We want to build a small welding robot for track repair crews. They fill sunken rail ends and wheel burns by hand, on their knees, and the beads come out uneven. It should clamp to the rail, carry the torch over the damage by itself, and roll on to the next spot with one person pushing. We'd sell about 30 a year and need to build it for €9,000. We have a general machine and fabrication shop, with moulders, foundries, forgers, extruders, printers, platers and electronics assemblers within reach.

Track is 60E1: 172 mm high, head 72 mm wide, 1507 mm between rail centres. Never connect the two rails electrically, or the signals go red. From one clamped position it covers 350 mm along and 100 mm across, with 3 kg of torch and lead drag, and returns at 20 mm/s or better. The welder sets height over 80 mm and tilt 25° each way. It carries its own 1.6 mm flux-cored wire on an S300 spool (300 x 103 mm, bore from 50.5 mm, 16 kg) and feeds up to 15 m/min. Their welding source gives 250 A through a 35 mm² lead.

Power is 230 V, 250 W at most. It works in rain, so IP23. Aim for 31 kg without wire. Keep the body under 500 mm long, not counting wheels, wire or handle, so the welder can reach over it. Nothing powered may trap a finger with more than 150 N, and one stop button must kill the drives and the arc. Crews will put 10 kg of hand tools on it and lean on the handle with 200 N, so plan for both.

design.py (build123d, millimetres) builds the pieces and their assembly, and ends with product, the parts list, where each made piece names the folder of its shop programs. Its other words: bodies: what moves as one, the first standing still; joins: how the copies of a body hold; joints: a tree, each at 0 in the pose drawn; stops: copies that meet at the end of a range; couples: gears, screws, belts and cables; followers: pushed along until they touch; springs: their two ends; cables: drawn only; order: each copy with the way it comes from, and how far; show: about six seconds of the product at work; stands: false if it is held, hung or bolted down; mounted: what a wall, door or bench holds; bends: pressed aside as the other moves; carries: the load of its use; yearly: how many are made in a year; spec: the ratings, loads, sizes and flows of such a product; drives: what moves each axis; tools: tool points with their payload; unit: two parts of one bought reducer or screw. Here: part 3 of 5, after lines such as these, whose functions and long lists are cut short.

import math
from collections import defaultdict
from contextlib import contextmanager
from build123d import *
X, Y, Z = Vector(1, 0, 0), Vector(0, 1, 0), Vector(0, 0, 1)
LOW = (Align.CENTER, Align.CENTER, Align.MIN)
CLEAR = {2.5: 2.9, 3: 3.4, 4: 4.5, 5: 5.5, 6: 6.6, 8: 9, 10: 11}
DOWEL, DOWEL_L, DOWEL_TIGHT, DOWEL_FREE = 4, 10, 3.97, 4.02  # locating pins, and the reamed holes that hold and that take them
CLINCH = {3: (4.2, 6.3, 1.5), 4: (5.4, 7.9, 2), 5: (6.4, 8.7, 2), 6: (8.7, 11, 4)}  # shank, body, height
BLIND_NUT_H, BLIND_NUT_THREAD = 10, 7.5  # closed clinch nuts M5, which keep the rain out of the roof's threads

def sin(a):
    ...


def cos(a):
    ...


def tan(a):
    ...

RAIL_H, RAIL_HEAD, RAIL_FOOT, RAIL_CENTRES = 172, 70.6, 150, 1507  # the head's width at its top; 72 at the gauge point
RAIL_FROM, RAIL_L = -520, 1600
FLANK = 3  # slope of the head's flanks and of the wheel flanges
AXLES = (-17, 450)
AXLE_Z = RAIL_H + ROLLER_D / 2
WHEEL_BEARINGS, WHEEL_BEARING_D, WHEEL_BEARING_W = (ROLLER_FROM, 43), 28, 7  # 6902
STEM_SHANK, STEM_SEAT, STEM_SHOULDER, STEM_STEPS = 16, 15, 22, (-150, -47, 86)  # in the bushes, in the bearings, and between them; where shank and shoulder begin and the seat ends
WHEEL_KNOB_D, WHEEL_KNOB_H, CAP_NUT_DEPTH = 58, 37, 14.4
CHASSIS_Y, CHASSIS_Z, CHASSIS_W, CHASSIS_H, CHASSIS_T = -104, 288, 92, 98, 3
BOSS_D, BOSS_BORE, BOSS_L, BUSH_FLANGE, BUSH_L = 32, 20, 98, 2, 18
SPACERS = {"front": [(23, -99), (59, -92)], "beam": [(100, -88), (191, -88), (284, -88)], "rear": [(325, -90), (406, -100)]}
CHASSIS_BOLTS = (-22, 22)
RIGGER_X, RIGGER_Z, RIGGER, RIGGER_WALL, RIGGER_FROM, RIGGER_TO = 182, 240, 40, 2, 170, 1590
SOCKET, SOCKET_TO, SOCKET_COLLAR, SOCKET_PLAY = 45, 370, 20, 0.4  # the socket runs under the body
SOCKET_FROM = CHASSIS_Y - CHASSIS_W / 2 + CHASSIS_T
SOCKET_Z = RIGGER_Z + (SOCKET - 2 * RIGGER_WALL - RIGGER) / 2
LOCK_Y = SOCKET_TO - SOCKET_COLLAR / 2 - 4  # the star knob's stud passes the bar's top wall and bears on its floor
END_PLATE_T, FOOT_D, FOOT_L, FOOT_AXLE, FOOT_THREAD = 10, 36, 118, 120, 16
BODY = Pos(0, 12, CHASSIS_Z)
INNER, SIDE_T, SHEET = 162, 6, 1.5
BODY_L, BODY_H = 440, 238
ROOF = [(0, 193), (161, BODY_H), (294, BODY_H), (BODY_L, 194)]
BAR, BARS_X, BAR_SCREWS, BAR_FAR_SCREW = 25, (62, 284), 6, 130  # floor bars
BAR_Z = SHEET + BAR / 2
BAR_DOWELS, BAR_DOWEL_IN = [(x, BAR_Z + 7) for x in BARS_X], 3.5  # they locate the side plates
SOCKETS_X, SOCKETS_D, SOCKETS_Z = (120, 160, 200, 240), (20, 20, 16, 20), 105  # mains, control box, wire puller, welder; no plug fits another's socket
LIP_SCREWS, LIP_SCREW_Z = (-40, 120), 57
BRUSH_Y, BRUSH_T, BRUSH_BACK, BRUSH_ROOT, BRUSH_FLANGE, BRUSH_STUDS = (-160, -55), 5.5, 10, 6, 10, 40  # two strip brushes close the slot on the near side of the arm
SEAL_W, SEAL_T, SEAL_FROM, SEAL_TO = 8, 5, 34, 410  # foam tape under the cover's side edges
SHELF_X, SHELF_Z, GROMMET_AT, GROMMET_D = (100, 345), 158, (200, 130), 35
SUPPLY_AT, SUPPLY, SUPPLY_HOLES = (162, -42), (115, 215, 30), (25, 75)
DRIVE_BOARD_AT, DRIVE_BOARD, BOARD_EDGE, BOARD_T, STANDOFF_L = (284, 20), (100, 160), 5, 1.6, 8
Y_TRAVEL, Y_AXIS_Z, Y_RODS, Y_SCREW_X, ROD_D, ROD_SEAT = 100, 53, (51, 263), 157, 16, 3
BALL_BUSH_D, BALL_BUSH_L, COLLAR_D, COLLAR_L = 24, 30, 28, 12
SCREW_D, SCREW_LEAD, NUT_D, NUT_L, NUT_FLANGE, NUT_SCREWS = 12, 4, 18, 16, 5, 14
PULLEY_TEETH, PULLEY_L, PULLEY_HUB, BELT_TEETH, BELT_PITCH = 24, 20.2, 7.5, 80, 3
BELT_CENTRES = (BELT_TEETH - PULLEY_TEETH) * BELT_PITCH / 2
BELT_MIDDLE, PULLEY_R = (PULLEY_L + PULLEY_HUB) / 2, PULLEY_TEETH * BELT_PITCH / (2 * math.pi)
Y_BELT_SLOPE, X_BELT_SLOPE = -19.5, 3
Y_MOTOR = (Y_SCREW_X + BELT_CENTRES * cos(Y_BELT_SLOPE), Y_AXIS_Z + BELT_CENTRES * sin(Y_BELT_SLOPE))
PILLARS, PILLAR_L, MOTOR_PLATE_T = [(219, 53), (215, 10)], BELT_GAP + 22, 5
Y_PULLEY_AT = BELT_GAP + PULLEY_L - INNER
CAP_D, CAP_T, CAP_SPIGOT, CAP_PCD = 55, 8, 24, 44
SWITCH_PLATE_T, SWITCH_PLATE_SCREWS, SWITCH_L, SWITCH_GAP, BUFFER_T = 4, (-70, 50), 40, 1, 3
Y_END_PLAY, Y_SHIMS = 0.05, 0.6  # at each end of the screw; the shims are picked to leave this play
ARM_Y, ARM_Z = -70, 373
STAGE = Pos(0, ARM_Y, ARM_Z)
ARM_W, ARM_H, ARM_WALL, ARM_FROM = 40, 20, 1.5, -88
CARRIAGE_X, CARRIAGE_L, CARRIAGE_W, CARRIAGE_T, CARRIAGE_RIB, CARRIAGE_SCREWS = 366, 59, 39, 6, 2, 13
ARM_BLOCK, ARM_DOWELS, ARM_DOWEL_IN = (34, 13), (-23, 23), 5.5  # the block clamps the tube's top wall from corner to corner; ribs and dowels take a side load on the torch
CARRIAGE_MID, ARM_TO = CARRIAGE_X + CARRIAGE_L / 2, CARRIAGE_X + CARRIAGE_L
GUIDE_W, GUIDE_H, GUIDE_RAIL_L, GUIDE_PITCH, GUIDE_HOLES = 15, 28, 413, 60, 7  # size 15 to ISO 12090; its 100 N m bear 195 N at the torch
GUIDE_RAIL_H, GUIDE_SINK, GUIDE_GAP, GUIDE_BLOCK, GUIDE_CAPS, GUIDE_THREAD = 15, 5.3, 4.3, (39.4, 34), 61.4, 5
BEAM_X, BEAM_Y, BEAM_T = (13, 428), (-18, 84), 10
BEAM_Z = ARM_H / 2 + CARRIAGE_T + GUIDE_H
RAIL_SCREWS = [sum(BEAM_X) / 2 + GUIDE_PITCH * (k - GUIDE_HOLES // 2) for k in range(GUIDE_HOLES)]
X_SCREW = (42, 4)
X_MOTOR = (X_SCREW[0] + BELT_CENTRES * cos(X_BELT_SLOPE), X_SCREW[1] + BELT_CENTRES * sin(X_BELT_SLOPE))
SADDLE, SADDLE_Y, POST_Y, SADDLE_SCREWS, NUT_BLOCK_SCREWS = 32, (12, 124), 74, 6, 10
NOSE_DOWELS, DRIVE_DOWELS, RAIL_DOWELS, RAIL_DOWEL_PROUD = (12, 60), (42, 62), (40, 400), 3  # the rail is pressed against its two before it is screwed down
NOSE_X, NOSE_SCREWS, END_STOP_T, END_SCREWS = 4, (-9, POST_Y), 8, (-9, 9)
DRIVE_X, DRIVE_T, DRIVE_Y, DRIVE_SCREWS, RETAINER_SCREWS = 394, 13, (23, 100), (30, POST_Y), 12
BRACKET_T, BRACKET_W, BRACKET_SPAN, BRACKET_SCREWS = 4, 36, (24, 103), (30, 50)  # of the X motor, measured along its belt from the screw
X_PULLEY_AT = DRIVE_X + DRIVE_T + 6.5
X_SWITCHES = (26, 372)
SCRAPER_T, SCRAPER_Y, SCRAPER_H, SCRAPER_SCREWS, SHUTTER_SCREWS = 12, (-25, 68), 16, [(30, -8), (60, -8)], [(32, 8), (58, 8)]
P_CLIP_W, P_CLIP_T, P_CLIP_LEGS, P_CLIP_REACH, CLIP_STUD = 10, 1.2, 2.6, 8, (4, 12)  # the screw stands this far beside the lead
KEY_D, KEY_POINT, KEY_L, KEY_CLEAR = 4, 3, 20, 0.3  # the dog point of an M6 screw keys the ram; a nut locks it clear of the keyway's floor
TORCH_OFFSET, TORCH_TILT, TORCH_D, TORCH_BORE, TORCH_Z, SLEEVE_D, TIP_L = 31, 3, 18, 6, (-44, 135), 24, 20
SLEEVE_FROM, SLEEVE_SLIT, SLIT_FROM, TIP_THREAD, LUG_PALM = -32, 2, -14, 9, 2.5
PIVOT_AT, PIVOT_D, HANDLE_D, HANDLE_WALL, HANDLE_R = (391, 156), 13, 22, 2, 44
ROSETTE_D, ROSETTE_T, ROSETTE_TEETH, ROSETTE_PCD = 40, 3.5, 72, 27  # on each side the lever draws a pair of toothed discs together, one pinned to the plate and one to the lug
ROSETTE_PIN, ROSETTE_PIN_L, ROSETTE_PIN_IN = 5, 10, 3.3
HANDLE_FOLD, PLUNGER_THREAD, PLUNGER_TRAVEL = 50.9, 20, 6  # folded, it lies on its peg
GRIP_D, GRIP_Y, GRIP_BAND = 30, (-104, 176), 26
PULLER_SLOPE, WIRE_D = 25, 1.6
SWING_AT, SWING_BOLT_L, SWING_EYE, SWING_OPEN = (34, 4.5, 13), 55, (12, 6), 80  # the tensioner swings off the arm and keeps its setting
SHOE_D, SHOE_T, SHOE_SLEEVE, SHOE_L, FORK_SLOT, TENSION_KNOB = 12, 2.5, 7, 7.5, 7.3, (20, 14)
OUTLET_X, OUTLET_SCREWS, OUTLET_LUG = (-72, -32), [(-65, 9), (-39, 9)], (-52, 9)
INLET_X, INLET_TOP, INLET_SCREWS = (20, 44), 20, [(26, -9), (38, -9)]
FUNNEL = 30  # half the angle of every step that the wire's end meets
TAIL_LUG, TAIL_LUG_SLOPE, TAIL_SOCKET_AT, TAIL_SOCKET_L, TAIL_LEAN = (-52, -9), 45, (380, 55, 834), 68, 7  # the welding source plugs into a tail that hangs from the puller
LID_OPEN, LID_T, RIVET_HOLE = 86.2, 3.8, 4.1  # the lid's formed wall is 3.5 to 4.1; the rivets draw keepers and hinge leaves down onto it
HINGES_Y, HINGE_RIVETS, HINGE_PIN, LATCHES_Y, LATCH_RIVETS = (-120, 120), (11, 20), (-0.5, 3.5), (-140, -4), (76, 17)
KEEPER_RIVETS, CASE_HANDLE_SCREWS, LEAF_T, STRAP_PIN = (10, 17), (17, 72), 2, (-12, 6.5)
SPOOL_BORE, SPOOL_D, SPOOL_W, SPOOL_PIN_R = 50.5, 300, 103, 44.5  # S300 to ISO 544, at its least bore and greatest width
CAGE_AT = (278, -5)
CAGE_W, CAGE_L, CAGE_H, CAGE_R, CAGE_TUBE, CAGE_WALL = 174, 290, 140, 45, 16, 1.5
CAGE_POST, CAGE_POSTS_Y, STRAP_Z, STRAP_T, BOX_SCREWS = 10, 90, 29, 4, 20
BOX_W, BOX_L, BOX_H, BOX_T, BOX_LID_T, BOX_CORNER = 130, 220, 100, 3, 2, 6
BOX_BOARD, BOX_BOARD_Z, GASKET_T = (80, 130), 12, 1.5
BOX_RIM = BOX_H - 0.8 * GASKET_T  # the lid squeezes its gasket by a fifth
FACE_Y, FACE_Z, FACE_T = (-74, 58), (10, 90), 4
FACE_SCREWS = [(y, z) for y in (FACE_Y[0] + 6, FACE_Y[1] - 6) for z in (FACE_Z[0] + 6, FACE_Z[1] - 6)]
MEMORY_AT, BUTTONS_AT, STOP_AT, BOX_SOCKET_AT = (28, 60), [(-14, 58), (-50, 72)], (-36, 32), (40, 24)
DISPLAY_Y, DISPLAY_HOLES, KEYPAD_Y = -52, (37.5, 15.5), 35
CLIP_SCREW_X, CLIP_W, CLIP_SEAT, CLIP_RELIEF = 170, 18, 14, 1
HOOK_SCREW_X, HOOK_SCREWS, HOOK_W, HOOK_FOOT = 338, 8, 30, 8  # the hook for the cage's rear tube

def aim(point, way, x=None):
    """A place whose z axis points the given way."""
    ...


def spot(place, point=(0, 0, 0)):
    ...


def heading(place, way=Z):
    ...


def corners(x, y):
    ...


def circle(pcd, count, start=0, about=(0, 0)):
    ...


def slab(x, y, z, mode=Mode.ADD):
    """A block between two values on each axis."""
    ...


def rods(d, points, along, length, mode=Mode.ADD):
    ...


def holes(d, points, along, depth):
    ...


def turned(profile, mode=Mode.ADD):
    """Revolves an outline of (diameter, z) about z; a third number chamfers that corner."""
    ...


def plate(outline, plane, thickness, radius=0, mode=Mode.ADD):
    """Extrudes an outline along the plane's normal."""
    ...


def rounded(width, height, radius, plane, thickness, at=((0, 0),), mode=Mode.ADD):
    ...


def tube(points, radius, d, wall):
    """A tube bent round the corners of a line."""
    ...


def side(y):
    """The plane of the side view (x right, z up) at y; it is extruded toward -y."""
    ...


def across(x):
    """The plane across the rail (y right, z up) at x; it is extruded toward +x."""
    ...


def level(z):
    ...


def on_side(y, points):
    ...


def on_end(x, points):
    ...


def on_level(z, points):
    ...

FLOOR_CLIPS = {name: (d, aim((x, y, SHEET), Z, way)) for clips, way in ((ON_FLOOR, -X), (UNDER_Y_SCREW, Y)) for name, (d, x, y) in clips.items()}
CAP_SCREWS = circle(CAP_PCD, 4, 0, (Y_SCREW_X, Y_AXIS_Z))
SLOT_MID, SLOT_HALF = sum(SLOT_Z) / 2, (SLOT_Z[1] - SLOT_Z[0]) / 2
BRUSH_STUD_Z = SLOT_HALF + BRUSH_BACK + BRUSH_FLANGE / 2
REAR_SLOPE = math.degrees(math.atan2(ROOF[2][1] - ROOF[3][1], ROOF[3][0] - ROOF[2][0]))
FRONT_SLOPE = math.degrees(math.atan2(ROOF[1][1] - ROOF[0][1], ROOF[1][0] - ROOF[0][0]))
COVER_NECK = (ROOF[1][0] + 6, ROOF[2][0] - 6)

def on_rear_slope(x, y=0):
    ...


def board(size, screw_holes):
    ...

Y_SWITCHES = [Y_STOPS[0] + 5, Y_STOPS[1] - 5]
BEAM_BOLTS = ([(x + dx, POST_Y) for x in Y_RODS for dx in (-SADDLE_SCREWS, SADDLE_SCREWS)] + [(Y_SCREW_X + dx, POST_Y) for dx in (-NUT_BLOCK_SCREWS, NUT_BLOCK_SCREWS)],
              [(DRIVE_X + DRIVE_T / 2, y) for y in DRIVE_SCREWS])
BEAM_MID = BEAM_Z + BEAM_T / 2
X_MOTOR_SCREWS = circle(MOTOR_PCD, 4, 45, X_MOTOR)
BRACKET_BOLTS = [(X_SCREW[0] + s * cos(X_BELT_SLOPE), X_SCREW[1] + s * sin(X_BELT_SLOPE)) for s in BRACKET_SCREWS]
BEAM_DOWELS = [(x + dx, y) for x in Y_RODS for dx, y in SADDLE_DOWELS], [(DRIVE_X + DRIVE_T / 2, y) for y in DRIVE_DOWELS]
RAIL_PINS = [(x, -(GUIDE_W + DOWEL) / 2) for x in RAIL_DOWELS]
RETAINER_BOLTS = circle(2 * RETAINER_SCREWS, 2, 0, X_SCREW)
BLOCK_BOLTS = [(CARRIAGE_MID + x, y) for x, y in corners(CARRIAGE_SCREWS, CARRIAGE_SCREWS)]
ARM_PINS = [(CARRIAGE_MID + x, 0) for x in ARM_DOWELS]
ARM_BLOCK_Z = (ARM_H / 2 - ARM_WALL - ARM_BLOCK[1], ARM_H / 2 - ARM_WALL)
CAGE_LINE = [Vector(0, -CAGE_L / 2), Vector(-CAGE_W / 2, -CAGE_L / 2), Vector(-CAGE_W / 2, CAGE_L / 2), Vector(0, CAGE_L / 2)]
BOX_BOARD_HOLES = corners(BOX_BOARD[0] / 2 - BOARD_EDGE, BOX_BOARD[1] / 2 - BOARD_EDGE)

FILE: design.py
LID_SCREWS = corners(BOX_W / 2 - BOX_CORNER, BOX_L / 2 - BOX_CORNER)
DISPLAY_POSTS = [(x, DISPLAY_Y + y) for x, y in corners(*DISPLAY_HOLES)]
POST_IN = 2  # how far a post stops short of the ring's axis


def make_cage_half():
    with BuildPart() as half:
        tube(CAGE_LINE, CAGE_R, CAGE_TUBE, CAGE_WALL)
        holes(CAGE_POST + 0.1, [(-CAGE_W / 2, y, 0) for y in (-CAGE_POSTS_Y, CAGE_POSTS_Y)], Z, CAGE_TUBE)
    return half.part


def make_cage_post():
    with BuildPart() as post:
        Cylinder(CAGE_POST / 2, CAGE_H - 2 * POST_IN, align=LOW)
    return post.part


def make_cage_strap():
    with BuildPart() as strap:
        rounded(CAGE_W + 20, 20, 8, Plane.XY, STRAP_T)
        holes(CAGE_POST + 0.2, [(x, 0, 0) for x in (-CAGE_W / 2, CAGE_W / 2)], Z, STRAP_T)
        holes(CLEAR[3], [(x, 0, 0) for x in (-BOX_SCREWS, BOX_SCREWS)], Z, STRAP_T)
    return strap.part


def make_cage_clip():  # a toe clamp: it stands on its heel, and the thumb screw draws it down onto the front tube
    ring, r = CAGE_AT[0] - CAGE_W / 2 - CLIP_SCREW_X, CAGE_TUBE / 2
    top, neck = 2 * r + 5, ring - r - 4
    with BuildPart() as clip:
        plate([(-8, 0), (-5, 0), (ring - r, CLIP_RELIEF), (ring - r, r), (ring + 5, r), (ring + 5, top), (neck, top), (neck, CLIP_SEAT), (-8, CLIP_SEAT)],
              side(CLIP_W / 2), CLIP_W)
        fillet(clip.edges().filter_by(Axis.Y).sort_by_distance((neck, 0, CLIP_SEAT))[0], 3.2)
        holes(CAGE_TUBE, [(ring, -CLIP_W / 2, r)], Y, CLIP_W)
        holes(CLEAR[5], [(0, 0, 0)], Z, CLIP_SEAT)
    return clip.part


def make_cage_hook():  # the rear tube is pushed into it; it bears the cage's overhang and the blow on the stop button
    seat, r = on_rear_slope(HOOK_SCREW_X), CAGE_TUBE / 2 + 0.1
    x, z = CAGE_AT[0] + CAGE_W / 2, BODY_H + CAGE_TUBE / 2
    toe, heel = [spot(seat, (u, 0, 0)) for u in (-8, 46)]
    foot = [spot(seat, (u, 0, HOOK_FOOT)) for u in (12, -8)]
    outline = [(toe.X, toe.Z), (heel.X, heel.Z), (heel.X, z + r + 5), (x - 5, z + r + 5), (x - 5, z + r), (x, z + r), (x, z - r), (x - 11, z - r), *[(p.X, p.Z) for p in foot]]
    with BuildPart() as hook:
        plate(outline, side(HOOK_W / 2), HOOK_W)
        fillet(hook.edges().filter_by(Axis.Y).sort_by_distance(foot[0])[0], 6.5)
        fillet(hook.edges().filter_by(Axis.Y).sort_by_distance((heel.X, 0, z + r + 5))[0], 8)
        holes(2 * r, [(x, -HOOK_W / 2, z)], Y, HOOK_W)
        holes(CLEAR[5], [spot(seat, (0, y, -1)) for y in (-HOOK_SCREWS, HOOK_SCREWS)], heading(seat), HOOK_FOOT + 2)
    return hook.part


def box_walls(floor, height):
    rounded(BOX_W, BOX_L, BOX_CORNER, Plane.XY, height)
    rounded(BOX_W - 2 * BOX_T, BOX_L - 2 * BOX_T, BOX_CORNER - BOX_T, level(floor), height, mode=Mode.SUBTRACT)
    rods(9, on_level(0, LID_SCREWS), Z, height)


def make_control_box():  # all screws end in blind bosses
    front, feet = -BOX_W / 2, corners(BOX_SCREWS, CAGE_POSTS_Y)
    with BuildPart() as box:
        box_walls(BOX_T, BOX_RIM)
        rods(8, on_level(0, BOX_BOARD_HOLES), Z, BOX_BOARD_Z)
        rods(8, on_end(front, FACE_SCREWS), X, 13)
        rods(9, on_level(0, feet), Z, 14)
        holes(2.3, on_level(BOX_H, LID_SCREWS), -Z, 12)
        holes(2.3, on_level(BOX_BOARD_Z, BOX_BOARD_HOLES), -Z, BOX_BOARD_Z - BOX_T)
        holes(2.3, on_end(front, FACE_SCREWS), X, 11)
        holes(2.3, on_level(0, feet), Z, 11)
        holes(20.4, on_side(-BOX_L / 2, [BOX_SOCKET_AT]), Y, BOX_T)
        holes(24, on_end(front, [MEMORY_AT, STOP_AT]), X, BOX_T)
        holes(16, on_end(front, BUTTONS_AT), X, BOX_T)
    return box.part


def make_lid_gasket():
    with BuildPart() as gasket:
        box_walls(0, GASKET_T)
        holes(3.2, on_level(0, LID_SCREWS), Z, GASKET_T)
    return gasket.part


def make_box_lid():
    with BuildPart() as lid:
        rounded(BOX_W, BOX_L, BOX_CORNER, Plane.XY, BOX_LID_T)
        rounded(65, 17, 1, Plane.XY, BOX_LID_T, [(0, DISPLAY_Y)], Mode.SUBTRACT)
        rounded(24, 3, 1, Plane.XY, BOX_LID_T, [(0, KEYPAD_Y - 32)], Mode.SUBTRACT)  # for the keypad's tail
        holes(3.2, on_level(0, LID_SCREWS), Z, BOX_LID_T)
        holes(4.2, on_level(0, DISPLAY_POSTS), Z, BOX_LID_T)
    return lid.part


def make_socket_plate():
    with BuildPart() as face:
        rounded(FACE_Y[1] - FACE_Y[0], FACE_Z[1] - FACE_Z[0], 4, across(-FACE_T), FACE_T, [(sum(FACE_Y) / 2, sum(FACE_Z) / 2)])
        holes(3.2, on_end(0, FACE_SCREWS), -X, FACE_T)
        holes(20, on_end(0, [MEMORY_AT]), -X, FACE_T)  # M20 x 1.5
        holes(16, on_end(0, [STOP_AT]), -X, FACE_T)  # M16 x 1
        holes(12, on_end(0, BUTTONS_AT), -X, FACE_T)  # M12 x 1
    return face.part


def make_control_board():
    return board(BOX_BOARD, BOX_BOARD_HOLES)


# ============================================================ standard parts

STANDARDS = {"Cap screw": "ISO4762", "Button screw": "ISO7380", "Countersunk screw": "ISO10642", "Set screw": "ISO4026", "Tapping screw": "TAPPING",
             "Stud": "ROD", "Clinch stud": "STUD", "Spring washer": "DIN137", "Dowel": "ISO2338", "Rivet": "RIVET", "Standoff": "STANDOFF", "Clinch nut": "CLINCH", "Washer": "ISO7089",
             "Thin nut": "ISO4035", "Lock nut": "ISO10511", "Cap nut": "DIN1587", "Knurled nut": "DIN467", "Bumper": "FOOT", "Gland": "GLAND"}
CAP_HEADS = {2.5: (4.5, 2), 3: (5.5, 2.5), 4: (7, 3), 5: (8.5, 4), 6: (10, 5), 8: (13, 6), 10: (16, 8)}  # diameter, key
BUTTON_HEADS = {3: (5.7, 1.65, 2), 4: (7.6, 2.2, 2.5), 5: (9.5, 2.75, 3), 6: (10.5, 3.3, 4)}  # diameter, height, key
WASHERS = {4: (4.3, 9, 0.8), 5: (5.3, 10, 1), 6: (6.4, 12, 1.6), 8: (8.4, 16, 1.6), 10: (10.5, 20, 2)}
BEARINGS = {"6902": (STEM_SEAT, WHEEL_BEARING_D, WHEEL_BEARING_W, 19.2), "626": (6, 19, 6, 10.2), "688": (8, 16, 5, 10.6), "608": (8, 22, 7, 12.5)}  # bore, outside, width, inner ring


def hexagon(flats, z, height, mode=Mode.ADD):
    with BuildSketch(level(z)) as face:
        RegularPolygon(flats / 2, 6, major_radius=False)
    extrude(face.sketch, height, mode=mode)


def make_cap_screw(d, length):
    head, key = CAP_HEADS[d]
    with BuildPart() as screw:
        turned([(0, -length), (d, -length, 0.1 * d), (d, 0), (head, 0), (head, d, 0.08 * d), (0, d)])
        hexagon(key, d, -0.55 * d, Mode.SUBTRACT)
    return screw.part


def make_button_screw(d, length):
    head, height, key = BUTTON_HEADS[d]
    with BuildPart() as screw:
        turned([(0, -length), (d, -length, 0.1 * d), (d, 0), (head, 0), (head, 0.2 * height), (0.8 * head, 0.7 * height), (0.5 * head, height), (0, height)])
        hexagon(key, height, -0.6 * height, Mode.SUBTRACT)
    return screw.part


def make_countersunk_screw(d, length):
    with BuildPart() as screw:
        turned([(0, -length), (d, -length, 0.1 * d), (d, -0.62 * d), (2.24 * d, 0), (0, 0)])
        hexagon(BUTTON_HEADS[d][2], 0, -0.4 * d, Mode.SUBTRACT)
    return screw.part


def make_set_screw(d, length):
    with BuildPart() as screw:
        turned([(0, -length), (d, -length, 0.12 * d), (d, 0), (0, 0)])
        hexagon(d / 2, 0, -0.4 * d, Mode.SUBTRACT)
    return screw.part


def make_key_screw():  # ISO 4028
    with BuildPart() as screw:
        turned([(0, -KEY_L), (KEY_D, -KEY_L), (KEY_D, KEY_POINT - KEY_L), (6, KEY_POINT - KEY_L, 0.6), (6, 0), (0, 0)])
        hexagon(3, 0, -3.5, Mode.SUBTRACT)
    return screw.part


def make_swing_bolt():  # DIN 444
    eye, width = SWING_EYE
    with BuildPart() as bolt:
        rods(eye, [(0, -width / 2, 0)], Y, width)
        turned([(0, 0), (5, 0), (5, SWING_BOLT_L, 0.5), (0, SWING_BOLT_L)])
        holes(5.06, [(0, -width / 2, 0)], Y, width)
    return bolt.part


def make_clinch_stud(d, length):
    with BuildPart() as stud:
        turned([(0, 0), (d, 0), (d, length, 0.12 * d), (0, length)])
    return stud.part


def make_tapping_screw(d, length):
    with BuildPart() as screw:
        turned([(0, -length), (d, -length, 0.8), (d, 0), (5.5, 0), (5.5, 2.4, 0.9), (0, 2.4)])
        slab((-1.5, 1.5), (-0.35, 0.35), (1, 2.4), Mode.SUBTRACT)
        slab((-0.35, 0.35), (-1.5, 1.5), (1, 2.4), Mode.SUBTRACT)
    return screw.part


def make_stud(d, length):
    with BuildPart() as stud:
        turned([(0, -length), (d, -length, 0.1 * d), (d, 0, 0.1 * d), (0, 0)])
    return stud.part


def make_dowel(d, length):
    with BuildPart() as dowel:
        turned([(0, 0), (d, 0, 0.1 * d), (d, length, 0.1 * d), (0, length)])
    return dowel.part


def make_rivet(d, grip):
    head = [(1.75 * d, 0), (1.45 * d, 0.3 * d), (0.85 * d, 0.52 * d), (0, 0.6 * d)]
    with BuildPart() as rivet:
        turned([(d, 0), *head, *[(across_head, -grip - z) for across_head, z in head[::-1]], (d, -grip)])
    return rivet.part


def ring(bore, d, height, z=0):
    with BuildPart() as part:
        turned([(bore, z), (d, z), (d, z + height), (bore, z + height)])
    return part.part


def make_standoff(d, length):
    return ring(d, 4.2, length)


def make_washer(d):
    return ring(*WASHERS[d])


def make_clinch_nut(d):
    shank, body, height = CLINCH[d]
    with BuildPart() as nut:
        turned([(d, -0.9), (shank, -0.9), (shank, 0), (body, 0), (body, height), (d, height)])
    return nut.part

def make_blind_nut():
    shank, body, height = CLINCH[5]
    with BuildPart() as nut:
        turned([(5, -0.9), (shank, -0.9), (shank, 0), (body, 0), (body, height), (shank, height), (shank, BLIND_NUT_H, 0.8), (0, BLIND_NUT_H), (0, BLIND_NUT_THREAD), (5, BLIND_NUT_THREAD)])
    return nut.part


def make_nut(d, flats, height):
    with BuildPart() as nut:
        hexagon(flats, 0, height)
        turned([(d, 0), (1.16 * flats, 0, 0.08 * flats), (1.16 * flats, height, 0.08 * flats), (d, height)], Mode.INTERSECT)
    return nut.part


def make_cap_nut():
    with BuildPart() as nut:
        hexagon(18, 0, 9.6)
        turned([(0, 0), (20.8, 0, 1.2), (20.8, 9.6, 1.2), (0, 9.6)], Mode.INTERSECT)
        rods(17.1, [(0, 0, 9.6)], Z, 5.85)
        with Locations((0, 0, 15.45)):
            Sphere(8.55, arc_size1=0, align=LOW)
        holes(12, [(0, 0, 0)], Z, CAP_NUT_DEPTH)
    return nut.part


def make_tension_knob():
    d, height = TENSION_KNOB
    with BuildPart() as knob:
        turned([(5, 0), (12, 0), (12, 4), (d, 4, 0.8), (d, height, 1.2), (5, height)])
        holes(2, on_level(4, circle(d, 16)), Z, height)
    return knob.part


def make_thumb_screw(length):
    with BuildPart() as screw:
        turned([(0, -length), (5, -length, 0.5), (5, 0), (10, 0), (10, 7.5), (20, 7.5, 0.4), (20, 11.5, 0.4), (0, 11.5)])
    return screw.part


def make_shoulder_screw():
    with BuildPart() as screw:
        turned([(0, -FOOT_THREAD), (10, -FOOT_THREAD, 1), (10, 0), (12, 0), (12, FOOT_AXLE), (18, FOOT_AXLE), (18, FOOT_AXLE + 9, 0.8), (0, FOOT_AXLE + 9)])
        hexagon(6, FOOT_AXLE + 9, -5, Mode.SUBTRACT)
    return screw.part


def make_bumper():
    with BuildPart() as buffer:
        turned([(0, -BUFFER_T), (10, -BUFFER_T, 0.6), (10, 0), (0, 0)])
    return buffer.part


def make_gland():
    with BuildPart() as gland:
        turned([(10, -8), (16, -8), (16, 0), (15.2, 0), (15.2, 5.5), (21.2, 5.5), (21.2, 19), (15.2, 25), (10, 25)])
        hexagon(19, 0, 3.5)
        holes(10, [(0, 0, 0)], Z, 3.5)
    return gland.part


def make_inner_ring(size):
    bore, _, width, between = BEARINGS[size]
    return ring(bore, between, width)


def make_outer_ring(size):
    _, outside, width, between = BEARINGS[size]
    with BuildPart() as outer:
        turned([(between + 0.2, 0), (outside, 0, 0.3), (outside, width, 0.3), (between + 0.2, width)])
    return outer.part


# ============================================================ bought units

def make_rail():  # 60E1
    head = RAIL_HEAD / 2
    half = [(RAIL_FOOT / 2, 0), (RAIL_FOOT / 2, 11.5), (30, 15), (8.25, 31.5), (8.25, 121), (head + 37.5 * tan(FLANK), RAIL_H - 37.5), (head, RAIL_H)]
    with BuildPart() as rail:
        with BuildSketch(across(0)) as section:
            Polygon(*half, *[(-y, z) for y, z in half[::-1]], align=None)
            fillet(section.vertices().group_by(Axis.Y)[-1], 13)
        extrude(amount=RAIL_L)
    return rail.part


def make_star_knob(d, height, thread, stud=0):
    """DIN 6336, with a stud or with a thread right through."""
    with BuildPart() as knob:
        with BuildSketch(level(17)) as star:
            Circle(d / 2)
            with PolarLocations(0.56 * d, 7):
                Circle(0.15 * d, mode=Mode.SUBTRACT)
            fillet(star.vertices(), 0.06 * d)
        extrude(amount=height - 17)
        turned([(0, 0), (d + 1, 0), (d + 1, height - 7), (0.75 * d, height - 2), (0.4 * d, height), (0, height)], Mode.INTERSECT)
        rods(0.36 * d, [(0, 0, 0)], Z, 17)
        if stud:
            rods(thread, [(0, 0, 0)], -Z, stud)
        else:
            holes(thread, [(0, 0, 0)], Z, height)
    return knob.part


def make_clamping_lever(stud):
    with BuildPart() as lever:
        for x, z, width, height in ((0, 18, 11.5, 9), (19, 22, 10, 8), (41, 31, 12, 8), (63, 35, 12.5, 7.5)):
            with BuildSketch(across(x)):
                with Locations((0, z)):
                    Ellipse(width / 2, height / 2)
        loft()
        turned([(0, -stud), (8, -stud, 0.8), (8, 0), (13, 0, 0.5), (13, 6), (18.5, 6), (16.3, 26, 1.5), (0, 26)])
    return lever.part


def make_tee_handle():
    with BuildPart() as handle:
        turned([(0, 0), (18, 0), (15, 26), (0, 26)])
        rounded(72, 14, 6, side(7), 14, [(0, 25)])
        holes(8, [(0, 0, 0)], Z, 24)
    return handle.part


def make_gearmotor(size):
    d, gear, end = size["d"], size["gear"], size["gear"] + size["can"]
    with BuildPart() as motor:
        turned([(8.2, 2.5), (size["boss"], 2.5), (size["boss"], 0), (d, 0, 0.4), (d, -gear, 0.4), (d - 1.2, -gear), (d - 1.2, -gear - 1), (d - 0.2, -gear - 1), (d - 0.2, -end, 1),
                (0, -end), (0, -7), (8.2, -7)])
        if size["encoder"]:
            rods(0.9 * d, [(0, 0, -end)], -Z, size["encoder"])
        slab((-7.5, 7.5), (-2.5, 2.5), (-end, -end - size["encoder"] - 4))  # keyed plug
        holes(size["screw"], on_level(0, circle(size["pcd"], 4, 45)), -Z, 7)
    return motor.part


FLATS = {8: 3, 6: 2.5}  # a shaft's diameter, and how far its flat lies from the axis


def shaft_flat(z, d=8):
    slab((FLATS[d], d), (-d, d), z, Mode.SUBTRACT)


def make_motor_shaft(size):
    with BuildPart() as shaft:
        turned([(0, -7), (8, -7), (8, size["shaft"], 0.4), (0, size["shaft"])])
        shaft_flat((5, size["shaft"]))
    return shaft.part


def make_pulley(bore):  # HTD 3M
    outside = 2 * PULLEY_R - 0.76
    with BuildPart() as pulley:
        turned([(bore, 0), (16, 0), (16, PULLEY_HUB), (26, PULLEY_HUB), (26, PULLEY_HUB + 1.2), (outside, PULLEY_HUB + 1.2), (outside, PULLEY_L - 1.2), (26, PULLEY_L - 1.2), (26, PULLEY_L), (bore, PULLEY_L)])
        with BuildSketch(level(PULLEY_HUB + 1.2)):
            with PolarLocations(outside / 2, PULLEY_TEETH):
                RectangleRounded(2.6, 2, 0.9)
        extrude(amount=PULLEY_L - PULLEY_HUB - 2.4, mode=Mode.SUBTRACT)
        holes(4, [(0, 0, PULLEY_HUB / 2)], X, 8)
    return pulley.part


def on_belt(s, out):
    """The point s along the belt's pitch line, clockwise from the top of the first pulley, and out beyond it."""
    half = BELT_TEETH * BELT_PITCH / 2
    turn, s = divmod(s % (2 * half), half)
    wrap = math.degrees(max(s - BELT_CENTRES, 0) / PULLEY_R)
    x, y = min(s, BELT_CENTRES) + (PULLEY_R + out) * sin(wrap), (PULLEY_R + out) * cos(wrap)
    return (BELT_CENTRES - x, -y) if turn else (x, y)


def make_belt():
    tooth = [(-0.95, -0.38), (-0.5, -1.45), (0.5, -1.45), (0.95, -0.38)]
    with BuildPart() as belt:
        with BuildSketch(level(-4.5)):
            with Locations((BELT_CENTRES / 2, 0)):
                SlotCenterToCenter(BELT_CENTRES, 2 * PULLEY_R + 1.6)
            Polygon(*[on_belt(k * BELT_PITCH + s, out) for k in range(BELT_TEETH) for s, out in tooth][::-1], align=None, mode=Mode.SUBTRACT)
        extrude(amount=9)
    return belt.part


def make_y_screw():
    end, shoulder, seat = INNER + SIDE_T, INNER - Y_END_PLAY, Y_PULLEY_AT + 3
    with BuildPart() as screw:
        turned([(0, -end), (6, -end, 0.4), (6, -shoulder), (8, -shoulder), (8, seat), (SCREW_D, seat, 1), (SCREW_D, INNER - 4, 1), (8, INNER - 4), (8, shoulder), (6, shoulder), (6, end, 0.4), (0, end)])
        shaft_flat((Y_PULLEY_AT - PULLEY_HUB, Y_PULLEY_AT))
    return screw.part


def make_x_screw():  # its lock nut passes over the pulley's seat
    start, collar, end = BEAM_X[0] + 1, DRIVE_X + DRIVE_T - 10, X_PULLEY_AT + PULLEY_L
    with BuildPart() as screw:
        turned([(0, start - 8), (6, start - 8, 0.4), (6, start), (SCREW_D, start, 1), (SCREW_D, DRIVE_X - 1, 1), (10, DRIVE_X - 1), (10, collar), (8, collar),
                (8, X_PULLEY_AT, 0.5), (6, X_PULLEY_AT), (6, end, 0.4), (0, end)])
        shaft_flat((X_PULLEY_AT + 0.5, X_PULLEY_AT + PULLEY_HUB), 6)
    return screw.part


def make_lead_nut():
    with BuildPart() as nut:
        rounded(2 * NUT_SCREWS + 10, 20, 4, Plane.XY, NUT_FLANGE)
        rods(NUT_D, [(0, 0, 0)], -Z, NUT_L)
        holes(SCREW_D + 0.1, [(0, 0, NUT_FLANGE)], -Z, NUT_L + NUT_FLANGE)
        holes(CLEAR[4], on_level(0, circle(2 * NUT_SCREWS, 2)), Z, NUT_FLANGE)
    return nut.part


ROD_L = 2 * (INNER + ROD_SEAT)


def make_guide_rod():
    with BuildPart() as rod:
        turned([(0, 0), (ROD_D, 0, 0.5), (ROD_D, ROD_L, 0.5), (0, ROD_L)])
        holes(5, [(0, 0, 0)], Z, 14)
        holes(5, [(0, 0, ROD_L)], -Z, 14)
    return rod.part


def make_ball_bush():
    with BuildPart() as bush:
        turned([(ROD_D + 0.04, 0), (BALL_BUSH_D, 0, 0.4), (BALL_BUSH_D, BALL_BUSH_L, 0.4), (ROD_D + 0.04, BALL_BUSH_L)])
    return bush.part


def guide_section(play):
    flank, waist, top = GUIDE_W / 2 + play, GUIDE_W / 2 - 2 + play, GUIDE_RAIL_H + play
    half = [(flank, -play), (flank, 6.75), (waist, 8.7), (waist, 10.2), (flank, 12), (flank, top - 0.75), (flank - 0.75, top)]
    return half + [(-y, z) for y, z in half[::-1]]


def make_guide_rail():
    screws = [(x - sum(BEAM_X) / 2, 0, GUIDE_RAIL_H) for x in RAIL_SCREWS]
    with BuildPart() as rail:
        plate(guide_section(0), across(-GUIDE_RAIL_L / 2), GUIDE_RAIL_L)
        holes(CLEAR[4], screws, -Z, GUIDE_RAIL_H)
        holes(7.5, screws, -Z, GUIDE_SINK)
    return rail.part


def make_guide_carriage():
    x, y, caps = GUIDE_BLOCK[0] / 2, GUIDE_BLOCK[1] / 2, GUIDE_CAPS / 2
    with BuildPart() as carriage:
        slab((-x, x), (-y, y), (GUIDE_GAP, GUIDE_H))
        slab((-caps, caps), (0.5 - y, y - 0.5), (GUIDE_GAP, GUIDE_H - 1.2))  # end caps
        plate(guide_section(0.1), across(-caps), GUIDE_CAPS, mode=Mode.SUBTRACT)
        holes(4, on_level(GUIDE_H, corners(CARRIAGE_SCREWS, CARRIAGE_SCREWS)), -Z, GUIDE_THREAD)
    return carriage.part


def make_limit_switch():
    with BuildPart() as switch:
        turned([(0, 0), (8, 0, 0.4), (8, SWITCH_L, 0.8), (0, SWITCH_L)])
    return switch.part


def make_power_supply():
    (w, l, h), step = SUPPLY, 17
    with BuildPart() as supply:
        slab((-w / 2, w / 2), (-l / 2, l / 2 - step), (0, h))
        slab((-w / 2, w / 2), (l / 2 - step, l / 2), (0, 8))
        slab((-44, 44), (l / 2 - step, l / 2 - 2), (8, 22))  # shrouded terminals
        rounded(90, 4, 1.9, level(h - 1), 1, [(0, y) for y in range(-90, 80, 12)], Mode.SUBTRACT)  # vents
        holes(4, on_level(0, corners(*SUPPLY_HOLES)), Z, 5)
    return supply.part


def make_grommet():
    with BuildPart() as grommet:
        turned([(28, -2.2), (42, -2.2, 0.8), (42, 0), (GROMMET_D, 0), (GROMMET_D, SHEET), (42, SHEET), (42, SHEET + 2.2, 0.8), (28, SHEET + 2.2)])
    return grommet.part


def make_p_clip(d):  # closed; the lead runs along y
    outer, screw = d / 2 + P_CLIP_T, d / 2 + P_CLIP_REACH
    with BuildPart() as clip:
        rods(2 * outer, [(0, -P_CLIP_W / 2, outer)], Y, P_CLIP_W)
        slab((0, screw + P_CLIP_W / 2), (-P_CLIP_W / 2, P_CLIP_W / 2), (0, P_CLIP_LEGS))
        fillet(clip.edges().filter_by(Axis.Z).group_by(Axis.X)[-1], 4)
        holes(d, [(0, -P_CLIP_W / 2, outer)], Y, P_CLIP_W)
        holes(4.4, [(screw, 0, 0)], Z, P_CLIP_LEGS)
    return clip.part


def make_cable_lug(stud, barrel):
    """The palm lies on z = 0; the wire leaves along +x."""
    t, start = barrel / 4, 2 * stud
    with BuildPart() as lug:
        rounded(start + stud + 2, 2 * stud, 0.9 * stud, Plane.XY, t, [((start + 2 - stud) / 2, 0)])
        rods(barrel, [(start - 2, 0, barrel / 2 + 0.1)], X, 2.5 * stud)
        holes(0.7 * barrel, [(start + 2, 0, barrel / 2 + 0.1)], X, 2.5 * stud)
        holes(stud + 0.4, [(0, 0, 0)], Z, t)
    return lug.part


def make_panel_socket(d=20):
    with BuildPart() as socket:
        turned([(0, -16), (d - 4, -16), (d - 4, -12), (d, -12), (d, 0), (d + 5, 0), (d + 5, 3, 0.5), (d - 2, 3), (d - 2, 12), (d - 6, 12), (d - 6, 2), (0, 2)])
        slab((-1, 1), (d / 2 - 4.2, d / 2 - 2.5), (2, 11))  # key
    return socket.part


def make_cable_plug(d=20):
    with BuildPart() as plug:
        turned([(0, 3), (d - 6.2, 3), (d - 6.2, 12), (d - 2, 12), (d - 2, 3.5), (d + 3.5, 3.5, 0.5), (d + 3.5, 17, 1), (d, 17), (d, 36), (d - 7, 48), (0, 48)])
        slab((-1.2, 1.2), (d / 2 - 4.4, d / 2 - 3), (3, 12), Mode.SUBTRACT)
    return plug.part


def make_brush_holder():  # its origin is on the panel, level with the slot's edge
    half = (BRUSH_Y[1] - BRUSH_Y[0]) / 2
    with BuildPart() as holder:
        slab((-BRUSH_T, 0), (-half, half), (0, BRUSH_BACK))
        slab((-SHEET, 0), (-half, half), (BRUSH_BACK, BRUSH_BACK + BRUSH_FLANGE))
        slab((-(BRUSH_T + SHEET) / 2, (SHEET - BRUSH_T) / 2), (1 - half, half - 1), (0, BRUSH_ROOT), Mode.SUBTRACT)  # the channel, crimped shut at its ends
        holes(CLEAR[3], [(0, y, BRUSH_STUD_Z - SLOT_HALF) for y in (-BRUSH_STUDS, BRUSH_STUDS)], -X, SHEET)
    return holder.part


def make_bristles():
    guide = ARM_Y - BODY.position.Y + SCRAPER_Y[0] - 0.2
    with BuildPart() as bristles:
        slab((-SHEET / 2, SHEET / 2), (BRUSH_Y[0], guide), (0.1, SLOT_HALF))
        slab((-SHEET / 2, SHEET / 2), (guide, BRUSH_Y[1]), (SCRAPER_H + 0.2, SLOT_HALF))
        slab((-SHEET / 2, SHEET / 2), (BRUSH_Y[0] + 1, BRUSH_Y[1] - 1), (SLOT_HALF, SLOT_HALF + BRUSH_ROOT))
    return bristles.part


def roof_seal(flat_from, corner, end, slope):
    """Foam tape as it lies under a bend of the cover, from the flat roof out along a slope."""
    out = math.copysign(1, end - corner)
    line = [(flat_from, BODY_H), (corner, BODY_H), (end, BODY_H - abs(end - corner) * tan(slope))]
    top, low = [[(x - out * depth * lean, z - depth * drop) for (x, z), lean, drop in zip(line, (0, tan(slope / 2), sin(slope)), (1, 1, cos(slope)))] for depth in (SHEET, SHEET + SEAL_T)]
    with BuildPart() as seal:
        plate(top + low[::-1], side(SEAL_W / 2), SEAL_W)
    return seal.part


def make_front_seal():
    return roof_seal(COVER_NECK[0], ROOF[1][0], SEAL_FROM, FRONT_SLOPE)


def make_rear_seal():
    return roof_seal(COVER_NECK[1], ROOF[2][0], SEAL_TO, REAR_SLOPE)


def make_memory_socket():  # with its cap on
    with BuildPart() as socket:
        turned([(0, -22), (18, -22), (18, -10), (20, -10), (20, 0), (28, 0), (28, 4), (25, 4), (25, 18, 2), (0, 18)])
    return socket.part


def make_switch_body(d, head, depth):
    with BuildPart() as body:
        turned([(0, -depth), (d - 1, -depth), (d - 1, -10), (d, -10), (d, 0), (head, 0), (head, 4, 1), (0.7 * d + 0.2, 4), (0.7 * d + 0.2, -4), (0, -4)])
    return body.part


def make_stop_head():
    with BuildPart() as head:
        turned([(0, 0), (11.2, 0), (11.2, 13), (30, 13, 1.5), (30, 21), (24, 25.5), (12, 27), (0, 27)])
    return head.part


def make_button_head():
    with BuildPart() as head:
        turned([(0, -2.5), (8.4, -2.5), (8.4, 7, 0.8), (0, 7)])
    return head.part


def make_display():  # LCD 1602, with its I2C backpack
    with BuildPart() as display:
        slab((-40, 40), (-18, 18), (-BOARD_T, 0))
        slab((-35, 35), (-12.1, 12.1), (0, 8))
        slab((-30, 10), (14, 16.5), (-BOARD_T, -4.1))  # header
        slab((-31, 11), (-2, 17), (-4.1, -5.7))  # backpack
        slab((11, 17), (2, 12), (-5.7 + BOARD_T / 2, -8.2))  # its four pins
        holes(2.7, on_level(0, corners(*DISPLAY_HOLES)), -Z, BOARD_T)
    return display.part


def make_keypad():
    with BuildPart() as keypad:
        rounded(70, 77, 3, Plane.XY, 0.8)
        rounded(12, 12, 2, level(0.8), 0.5, [(16 * i - 24, 17 * j - 25.5) for i in range(4) for j in range(4)])
    return keypad.part


def make_rosette():
    with BuildPart() as rosette:
        turned([(PIVOT_D + 0.2, 0), (ROSETTE_D, 0, 0.3), (ROSETTE_D, ROSETTE_T, 0.3), (PIVOT_D + 0.2, ROSETTE_T)])
        holes(ROSETTE_PIN + 0.02, on_level(0, circle(ROSETTE_PCD, 4)), Z, ROSETTE_T)
    return rosette.part


def make_plunger_body():
    with BuildPart() as body:
        hexagon(14, 0, 7)
        rods(12, [(0, 0, 0)], -Z, PLUNGER_THREAD)
        holes(6.06, [(0, 0, 7)], -Z, PLUNGER_THREAD + 7)
    return body.part


def make_plunger_pin():
    tip = -PLUNGER_THREAD - PLUNGER_TRAVEL
    with BuildPart() as pin:
        turned([(0, tip), (6, tip, 0.5), (6, 7), (15.5, 7), (15, 15), (25, 21), (25, 26), (14, 31), (0, 31)])
    return pin.part


def make_grip():
    return ring(HANDLE_D, GRIP_D, GRIP_Y[1] - GRIP_Y[0])


def make_grip_band():
    return ring(GRIP_D, GRIP_D + 1.2, GRIP_BAND)


def make_contact_tip():
    with BuildPart() as tip:
        turned([(1.8, -TIP_L), (5, -TIP_L), (10, 6 - TIP_L), (10, 0), (8, 0), (8, TIP_THREAD, 0.6), (3.4, TIP_THREAD), (1.8, TIP_THREAD - 0.8 / tan(FUNNEL))])
    return tip.part


def make_torch_liner():  # keeps the wire from buckling in the tube
    length = TORCH_Z[1] - TORCH_Z[0] - TIP_THREAD
    with BuildPart() as liner:
        turned([(2.2, 0), (5.5, 0), (5.5, length), (4.6, length), (2.2, length - 1.2 / tan(FUNNEL))])
    return liner.part


def make_wire():
    with BuildPart() as wire:
        rods(WIRE_D, [(OUTLET_X[0] - 30, 0, 0)], X, INLET_X[1] - OUTLET_X[0] + 30)
    return wire.part


def make_spool():
    with BuildPart() as spool:
        turned([(SPOOL_BORE, 0), (SPOOL_D, 0), (SPOOL_D, 4), (230, 4), (230, SPOOL_W - 4), (SPOOL_D, SPOOL_W - 4), (SPOOL_D, SPOOL_W), (SPOOL_BORE, SPOOL_W)])
        holes(10, [(SPOOL_PIN_R, 0, 0)], Z, 16)
    return spool.part


def make_hinge_leaf(knuckles, pin):
    x, z = HINGE_PIN
    with BuildPart() as leaf:
        slab((3.2, 19), (-30, 30), (0, LEAF_T))
        for a, b in knuckles:
            slab((x, 3.2), (a, b), (0, LEAF_T))
            rods(2 * z, [(x, a, z)], Y, b - a)
        rods(3 if pin else 3.1, [(x, -30, z)], Y, 60, Mode.ADD if pin else Mode.SUBTRACT)
        holes(RIVET_HOLE, [(HINGE_RIVETS[0], y, 0) for y in (-HINGE_RIVETS[1], HINGE_RIVETS[1])], Z, LEAF_T)
    return leaf.part


def make_latch_base():
    x, z = STRAP_PIN
    with BuildPart() as base:
        rounded(36, 46, 5, Plane.XY, LEAF_T)
        rods(18, [(4, 0, 0)], Z, 7)
        plate([(0, -4), (16, -17), (21, -11), (15, 0), (21, 11), (16, 17), (0, 4)], level(7), 1.5, 1)  # the wing, folded flat
        for y in (-1, 1):
            slab((x - 3.5, x + 3.5), (y * 8.2, y * 10.2), (0, z + 3.5))
        rods(3, [(x, -9, z)], Y, 18)
        holes(RIVET_HOLE, [(0, y, 0) for y in (-LATCH_RIVETS[1], LATCH_RIVETS[1])], Z, LEAF_T)
    return base.part


def make_latch_strap():
    (x, z), keeper = STRAP_PIN, -LATCH_RIVETS[0] - KEEPER_RIVETS[0]
    with BuildPart() as strap:
        slab((keeper - 9, x), (-8, 8), (z - 1.2, z))
        rods(6, [(x, -8, z)], Y, 16)
        holes(3.1, [(x, -8, z)], Y, 16)
        slab((keeper - 5, keeper + 4), (-4.5, 4.5), (0, z), Mode.SUBTRACT)
    return strap.part


def make_latch_keeper():
    with BuildPart() as keeper:
        rounded(16, 46, 4, Plane.XY, LEAF_T)
        slab((-2, 3), (-4, 4), (0, 7))
        holes(RIVET_HOLE, [(0, y, 0) for y in (-KEEPER_RIVETS[1], KEEPER_RIVETS[1])], Z, LEAF_T)
    return keeper.part


def make_case_handle():
    y = CASE_HANDLE_SCREWS[1]
    with BuildPart() as handle:
        with BuildSketch(across(-12)) as bow:
            with BuildLine():
                for foot, knee_at, height, crown in ((y + 12, y + 5, 27, 37), (y - 12, y - 17, 19, 25)):
                    Line((-foot, 0), (-knee_at, height))
                    ThreePointArc((-knee_at, height), (0, crown), (knee_at, height))
                    Line((knee_at, height), (foot, 0))
                for out in (-1, 1):
                    Line((out * (y - 12), 0), (out * (y + 12), 0))
            make_face()
            fillet(bow.vertices().filter_by_position(Axis.Y, 1, 40), 8)
        extrude(amount=24)
        fillet(handle.edges().filter_by(Plane.YZ).filter_by_position(Axis.Z, 1, 40), 4)
        holes(5, [(0, -y, 0), (0, y, 0)], Z, 12)
    return handle.part


def make_welding_socket():
    with BuildPart() as socket:
        turned([(0, 0), (20, 0), (32, 24), (32, TAIL_SOCKET_L, 2), (13, TAIL_SOCKET_L), (13, TAIL_SOCKET_L - 26), (0, TAIL_SOCKET_L - 26)])
    return socket.part


# ============================================================ where each copy sits, in the order of assembly
# Machine screws, set screws and studs go in with medium threadlocker; knobs, levers and the screws of cable lugs go in dry.

PLACES, BODIES, JOINS, STEPS = defaultdict(list), defaultdict(list), [], [[]]
FLIP = Rot(180, 0, 0)


def numbers(vector):
    return [round(v, 4) + 0 for v in Vector(vector)]


def row(frame, points, way, x=None):
    return [frame * aim(p, way, x) for p in points]


def add_copy(piece, place, body):
    PLACES[piece].append(place)
    BODIES[body].append(f"{piece}-{len(PLACES[piece])}")
    return BODIES[body][-1]


def fit(piece, places, way=None, travel=30, body="frame", join=(), **how):
    """Puts copies of a piece on a body. Each comes from the given way, or else from its own +z. join: a kind, and the copies to join to."""
    steps = {}
    for place in places if isinstance(places, list) else [places]:
        name = add_copy(piece, place, body)
        JOINS.extend([name, other, join[0]] for other in join[1:])
        steps.setdefault(tuple(numbers(heading(place) if way is None else way)), []).append(name)
    STEPS[-1] += [{"put": names, **(how or {"from": list(side_in), "travel": travel})} for side_in, names in steps.items()]
    return name


def fit_unit(parts, place, way=None, travel=30):
    """Puts the fixed and the moving part of a bought unit in one step; parts maps each piece to its body."""
    names = [add_copy(piece, place, body) for piece, body in parts.items()]
    STEPS[-1].append({"put": names, "from": numbers(heading(place) if way is None else way), "travel": travel})
    return names


def screws(kind, d, length, places, body="frame"):
    return fit(f"{kind} screw M{d}x{length}", places, travel=length + 5, body=body)


def clinch_nuts(d, places, sheet):
    fit(f"Clinch nut M{d}", places, travel=5, join=("press", sheet))


def dowels(places, into, body="frame"):
    """Each pin is pressed into a copy, and stands out along the z of its place."""
    fit(f"Dowel {DOWEL}x{DOWEL_L}", places, travel=2 * DOWEL_L, body=body, join=("press", into))


def screws_on_washers(kind, d, length, seats, body="frame"):
    fit(f"Washer M{d}", seats, travel=10, body=body)
    screws(kind, d, length, [seat * Pos(0, 0, WASHERS[d][2]) for seat in seats], body)


def fit_clips(frame, clips, body="frame", sheet=None):
    """P-clips, each held by a screw, or on a sheet by a flush stud and a nut."""
    heads = [frame * seat * Pos(d / 2 + P_CLIP_REACH, 0, P_CLIP_LEGS) for d, seat in clips.values()]
    if sheet:
        fit("Clinch stud M4x12", [head * Pos(0, 0, -P_CLIP_LEGS - SHEET) for head in heads], -heading(heads[0]), 15, join=("press", sheet))
    for d, seat in clips.values():
        fit(f"P-clip {d}", frame * seat, travel=15, body=body)
    if sheet:
        fit("Washer M4", heads, travel=10)
        fit("Lock nut M4", [head * Pos(0, 0, WASHERS[4][2]) for head in heads], travel=10)
    else:
        screws_on_washers("Button", 4, 10, heads, body)


def bearing(size, place, inner, outer, way=None, travel=30):
    return fit_unit({f"Bearing {size} inner ring": inner, f"Bearing {size} outer ring": outer}, place, way, travel)


@contextmanager
def aside(name, way=None, travel=0, **how):
    """What is fitted within is built on the bench, and then put as one."""
    STEPS.append([])
    yield
    steps = STEPS.pop()
    STEPS[-1] += [{"group": name, "steps": steps}, {"put": [f"@{name}"], **(how or {"from": numbers(way), "travel": travel})}]


CHASSIS = Pos(0, CHASSIS_Y, CHASSIS_Z)
WHEELS = {name: aim((x, 0, AXLE_Z), Y, Z) for name, x in zip(("front", "rear"), AXLES)}
BOSS_ENDS = (CHASSIS_Y - BOSS_L / 2, CHASSIS_Y + BOSS_L / 2)


def fit_chassis():
    beam = fit("Chassis beam", CHASSIS)
    legs = [fit("Front leg", CHASSIS, -X, 120, join=("weld", beam)), fit("Rear leg", CHASSIS, X, 160, join=("weld", beam))]
    for axle, on in zip(WHEELS.values(), legs):
        fit("Axle boss", axle * Pos(0, 0, BOSS_ENDS[0]), -Y, 110, join=("weld", on))
    socket = fit("Outrigger socket", Pos(RIGGER_X, SOCKET_FROM, SOCKET_Z), Y, 100, join=("weld", beam))
    fit("Socket collar", Pos(RIGGER_X, LOCK_Y, SOCKET_Z + SOCKET_PLAY / 2), Y, join=("weld", socket))


def fit_floor_bar(k):
    bar = fit("Floor bar", BODY * Pos(BARS_X[k], 0, SHEET))
    for out in (-1, 1):
        dowels(row(BODY, on_side(out * (INNER + BAR_DOWEL_IN - DOWEL_L), [BAR_DOWELS[k]]), Y * out), bar)


def fit_floor():
    with aside("pan", Z, 30):
        pan = fit("Floor pan", BODY)
        clinch_nuts(4, row(BODY, [(2 * SHEET, y, LIP_SCREW_Z) for y in LIP_SCREWS], X), pan)
        fit_clips(BODY, FLOOR_CLIPS, sheet=pan)
    with aside("front bar", Z, 80):
        fit_floor_bar(0)
        face = BARS_X[0] + BAR / 2
        fit("Switch plate", BODY * Pos(face, 0, 0), X)
        screws("Cap", 5, 12, row(BODY, [(face + SWITCH_PLATE_T, y, BAR_Z) for y in SWITCH_PLATE_SCREWS], X))
        fit("Limit switch", row(BODY, [(Y_RODS[0] + SADDLE / 2 + SWITCH_GAP, y, Y_AXIS_Z) for y in Y_SWITCHES], X))
        fit("Thin nut M8x1", row(BODY, [(face + SWITCH_PLATE_T, y, Y_AXIS_Z) for y in Y_SWITCHES], X))
    with aside("rear bar", Z, 80):
        fit_floor_bar(1)
    screws("Button", 5, 12, row(BODY, [(x, BAR_FAR_SCREW, 0) for x in BARS_X], -Z))
    screws("Cap", 8, 20, row(CHASSIS, [(x, y, -CHASSIS_T) for x in BARS_X for y in CHASSIS_BOLTS], -Z))
    stays = sum(SPACERS.values(), [])
    fit("Chassis spacer", row(CHASSIS, on_side(CHASSIS_T - CHASSIS_W / 2, stays), Y), -Z, 40)
    for out in (-1, 1):
        screws("Button", 4, 10, row(CHASSIS, on_side(out * CHASSIS_W / 2, stays), Y * out))


def outside(out, points):
    """Places on the outer face of the near (-1) or the far (1) side plate."""
    return row(BODY, on_side(out * (INNER + SIDE_T), points), Y * out)


BODY_SOCKETS = outside(1, [(x, SOCKETS_Z) for x in SOCKETS_X])


def fit_bearing_cap(out):
    seat = outside(out, [(Y_SCREW_X, Y_AXIS_Z)])[0]
    with aside(f"bearing cap {out:+}", Y * out, 20):
        fit("Bearing cap", seat)
        fit("Shim pack", seat, Y * -out, 12)
        bearing("626", seat * Pos(0, 0, -SIDE_T), "Y screw", "frame", Y * -out, 12)
    screws("Button", 4, 14, [place * Pos(0, 0, CAP_T) for place in outside(out, CAP_SCREWS)])


def fit_pulley(place, body, bore=8):
    fit("Pulley" if bore == 8 else "X screw pulley", place, body=body)
    fit("Set screw M4x5", place * aim((FLATS[bore] + 5, 0, PULLEY_HUB / 2), X), travel=10, body=body)


def fit_lead_screw(axis, screw, nut, body, travel):
    """The screw comes with its nut on it."""
    names = [add_copy(f"{axis} lead screw", screw, f"{axis} screw"), add_copy(f"{axis} lead nut", nut, body)]
    STEPS[-1].append({"put": names, "from": numbers(heading(nut)), "travel": travel})
    screws("Cap", 4, 16, [nut * Pos(x, y, NUT_FLANGE) for x, y in circle(2 * NUT_SCREWS, 2)], body)


X_SCREW_AXIS = STAGE * aim((0, *X_SCREW), X, (0, cos(X_BELT_SLOPE), sin(X_BELT_SLOPE))) * Rot(0, 0, -90)
X_MOTOR_AXIS = X_SCREW_AXIS * Pos(0, BELT_CENTRES, 0)
Y_SCREW_AXIS = BODY * aim((Y_SCREW_X, 0, Y_AXIS_Z), Y, (cos(Y_BELT_SLOPE), 0, sin(Y_BELT_SLOPE))) * Rot(0, 0, 90)
Y_MOTOR_AXIS = Y_SCREW_AXIS * Pos(0, -BELT_CENTRES, 0)
X_MOTOR_FACE = STAGE * aim((DRIVE_X + DRIVE_T, *X_MOTOR), X)
Y_MOTOR_FACE = BODY * aim((Y_MOTOR[0], PILLAR_L + MOTOR_PLATE_T - INNER, Y_MOTOR[1]), -Y)
GUIDE = STAGE * Pos(sum(BEAM_X) / 2, 0, BEAM_Z) * FLIP

def fit_x_axis():
    stage, top = "Y stage", BEAM_Z + BEAM_T
    beam = fit("Beam", STAGE, body=stage)
    dowels(row(STAGE, on_level(BEAM_Z + DOWEL_L - RAIL_DOWEL_PROUD, RAIL_PINS), -Z), beam, stage)
    dowels(row(STAGE, [(BEAM_X[0] + DOWEL_L / 2, y, BEAM_MID) for y in NOSE_DOWELS], -X), beam, stage)
    fit("Guide rail", GUIDE, body=stage)
    screws("Cap", 4, 20, row(STAGE, [(x, 0, BEAM_Z - GUIDE_RAIL_H + GUIDE_SINK) for x in RAIL_SCREWS], -Z), stage)
    fit("Guide carriage", STAGE * Pos(CARRIAGE_MID, 0, BEAM_Z) * FLIP, X, 70, "arm")
    with aside("carriage plate", -Z, 30):
        carrier = fit("Carriage plate", STAGE, body="arm")
        dowels(row(STAGE, on_level(ARM_H / 2 + ARM_DOWEL_IN, ARM_PINS), -Z), carrier, "arm")
    with aside("arm tube", -Z, 30):
        fit("Arm", STAGE, body="arm")
        fit("Arm block", STAGE, X, 70, "arm")
    screws("Cap", 4, 25, row(STAGE, on_level(ARM_BLOCK_Z[0], BLOCK_BOLTS), -Z), "arm")
    fit_lead_screw("X", X_SCREW_AXIS, STAGE * aim((CARRIAGE_X + NUT_L, *X_SCREW), X), "arm", 430)

    rear = DRIVE_X + DRIVE_T
    drive = fit("Drive plate", STAGE, X, 45, stage)
    dowels(row(STAGE, on_level(BEAM_Z - DOWEL_L / 2, BEAM_DOWELS[1]), Z), drive, stage)
    screws("Cap", 5, 16, row(STAGE, on_level(top - 5.4, BEAM_BOLTS[1]), Z), stage)
    for z in (rear - 10, rear - 5):
        bearing("688", X_SCREW_AXIS * Pos(0, 0, z), "X screw", stage, travel=40)
    fit("Bearing retainer", STAGE * Pos(rear, *X_SCREW), X, 35, stage)
    screws("Button", 3, 8, row(STAGE, on_end(rear + SHEET, RETAINER_BOLTS), X), stage)
    fit("Shim ring", X_SCREW_AXIS * Pos(0, 0, rear), body="X screw")
    fit("Thin nut M8x1", X_SCREW_AXIS * Pos(0, 0, rear + 2), body="X screw")
    fit_pulley(X_SCREW_AXIS * Pos(0, 0, X_PULLEY_AT), "X screw", 6)
    with aside("X drive", Y, 90):
        fit("Motor bracket", STAGE, body=stage)
        fit_motor("Axis", X_MOTOR_FACE, X_MOTOR_AXIS * Pos(0, 0, rear), stage, "X motor")
        screws("Cap", 3, 10, row(STAGE, on_end(rear + BRACKET_T, X_MOTOR_SCREWS), X), stage)
        fit_pulley(X_MOTOR_AXIS * Pos(0, 0, X_PULLEY_AT), "X motor")
    # the belt goes on with the motor slid toward the screw; the motor is then drawn back and screwed down
    fit("Belt", X_SCREW_AXIS * Pos(0, 0, X_PULLEY_AT + BELT_MIDDLE) * Rot(0, 0, 90), body=stage, in_place="wound")
    screws_on_washers("Cap", 4, 16, row(STAGE, on_end(rear + BRACKET_T, BRACKET_BOLTS), X), stage)

    with aside("end stop", X, 20):
        stop = fit("End stop", STAGE, body=stage)
        fit("Bumper 10x3", STAGE * aim((BEAM_X[1], 0, 11), X), -X, 10, stage, ("glue", stop))
    screws("Cap", 4, 12, row(STAGE, [(BEAM_X[1] + END_STOP_T - 4.4, y, BEAM_MID) for y in END_SCREWS], X), stage)
    with aside("nose", -X, 110):
        nose = fit("Nose plate", STAGE, body=stage)
        JOINS.append([bearing("626", X_SCREW_AXIS * Pos(0, 0, BEAM_X[0] - 6), "X screw", stage, travel=12)[1], nose, "glue"])
        fit("Bumper 10x3", STAGE * aim((BEAM_X[0], X_SCREW[0] + 15.5, 6), -X), X, 10, stage, ("glue", nose))
    screws("Cap", 4, 16, row(STAGE, [(NOSE_X + 4.4, y, BEAM_MID) for y in NOSE_SCREWS], -X), stage)
    fit("Arm guide", STAGE, -X, 100, stage)
    screws("Cap", 4, 16, row(STAGE, on_end(NOSE_X - SCRAPER_T + 4.4, SCRAPER_SCREWS), -X), stage)
    fit("Limit switch", row(STAGE, [(x, X_SCREW[0], ARM_H / 2 + CARRIAGE_T + CARRIAGE_RIB + SWITCH_GAP) for x in X_SWITCHES], Z), body=stage)
    fit("Thin nut M8x1", row(STAGE, [(x, X_SCREW[0], top) for x in X_SWITCHES], Z), body=stage)


def fit_motor(kind, case, shaft, body, rotor):
    names = [add_copy(f"{kind} motor", case, body), add_copy(f"{kind} motor shaft", shaft, rotor)]
    STEPS[-1].append({"put": names, "from": numbers(-heading(case)), "travel": 40})
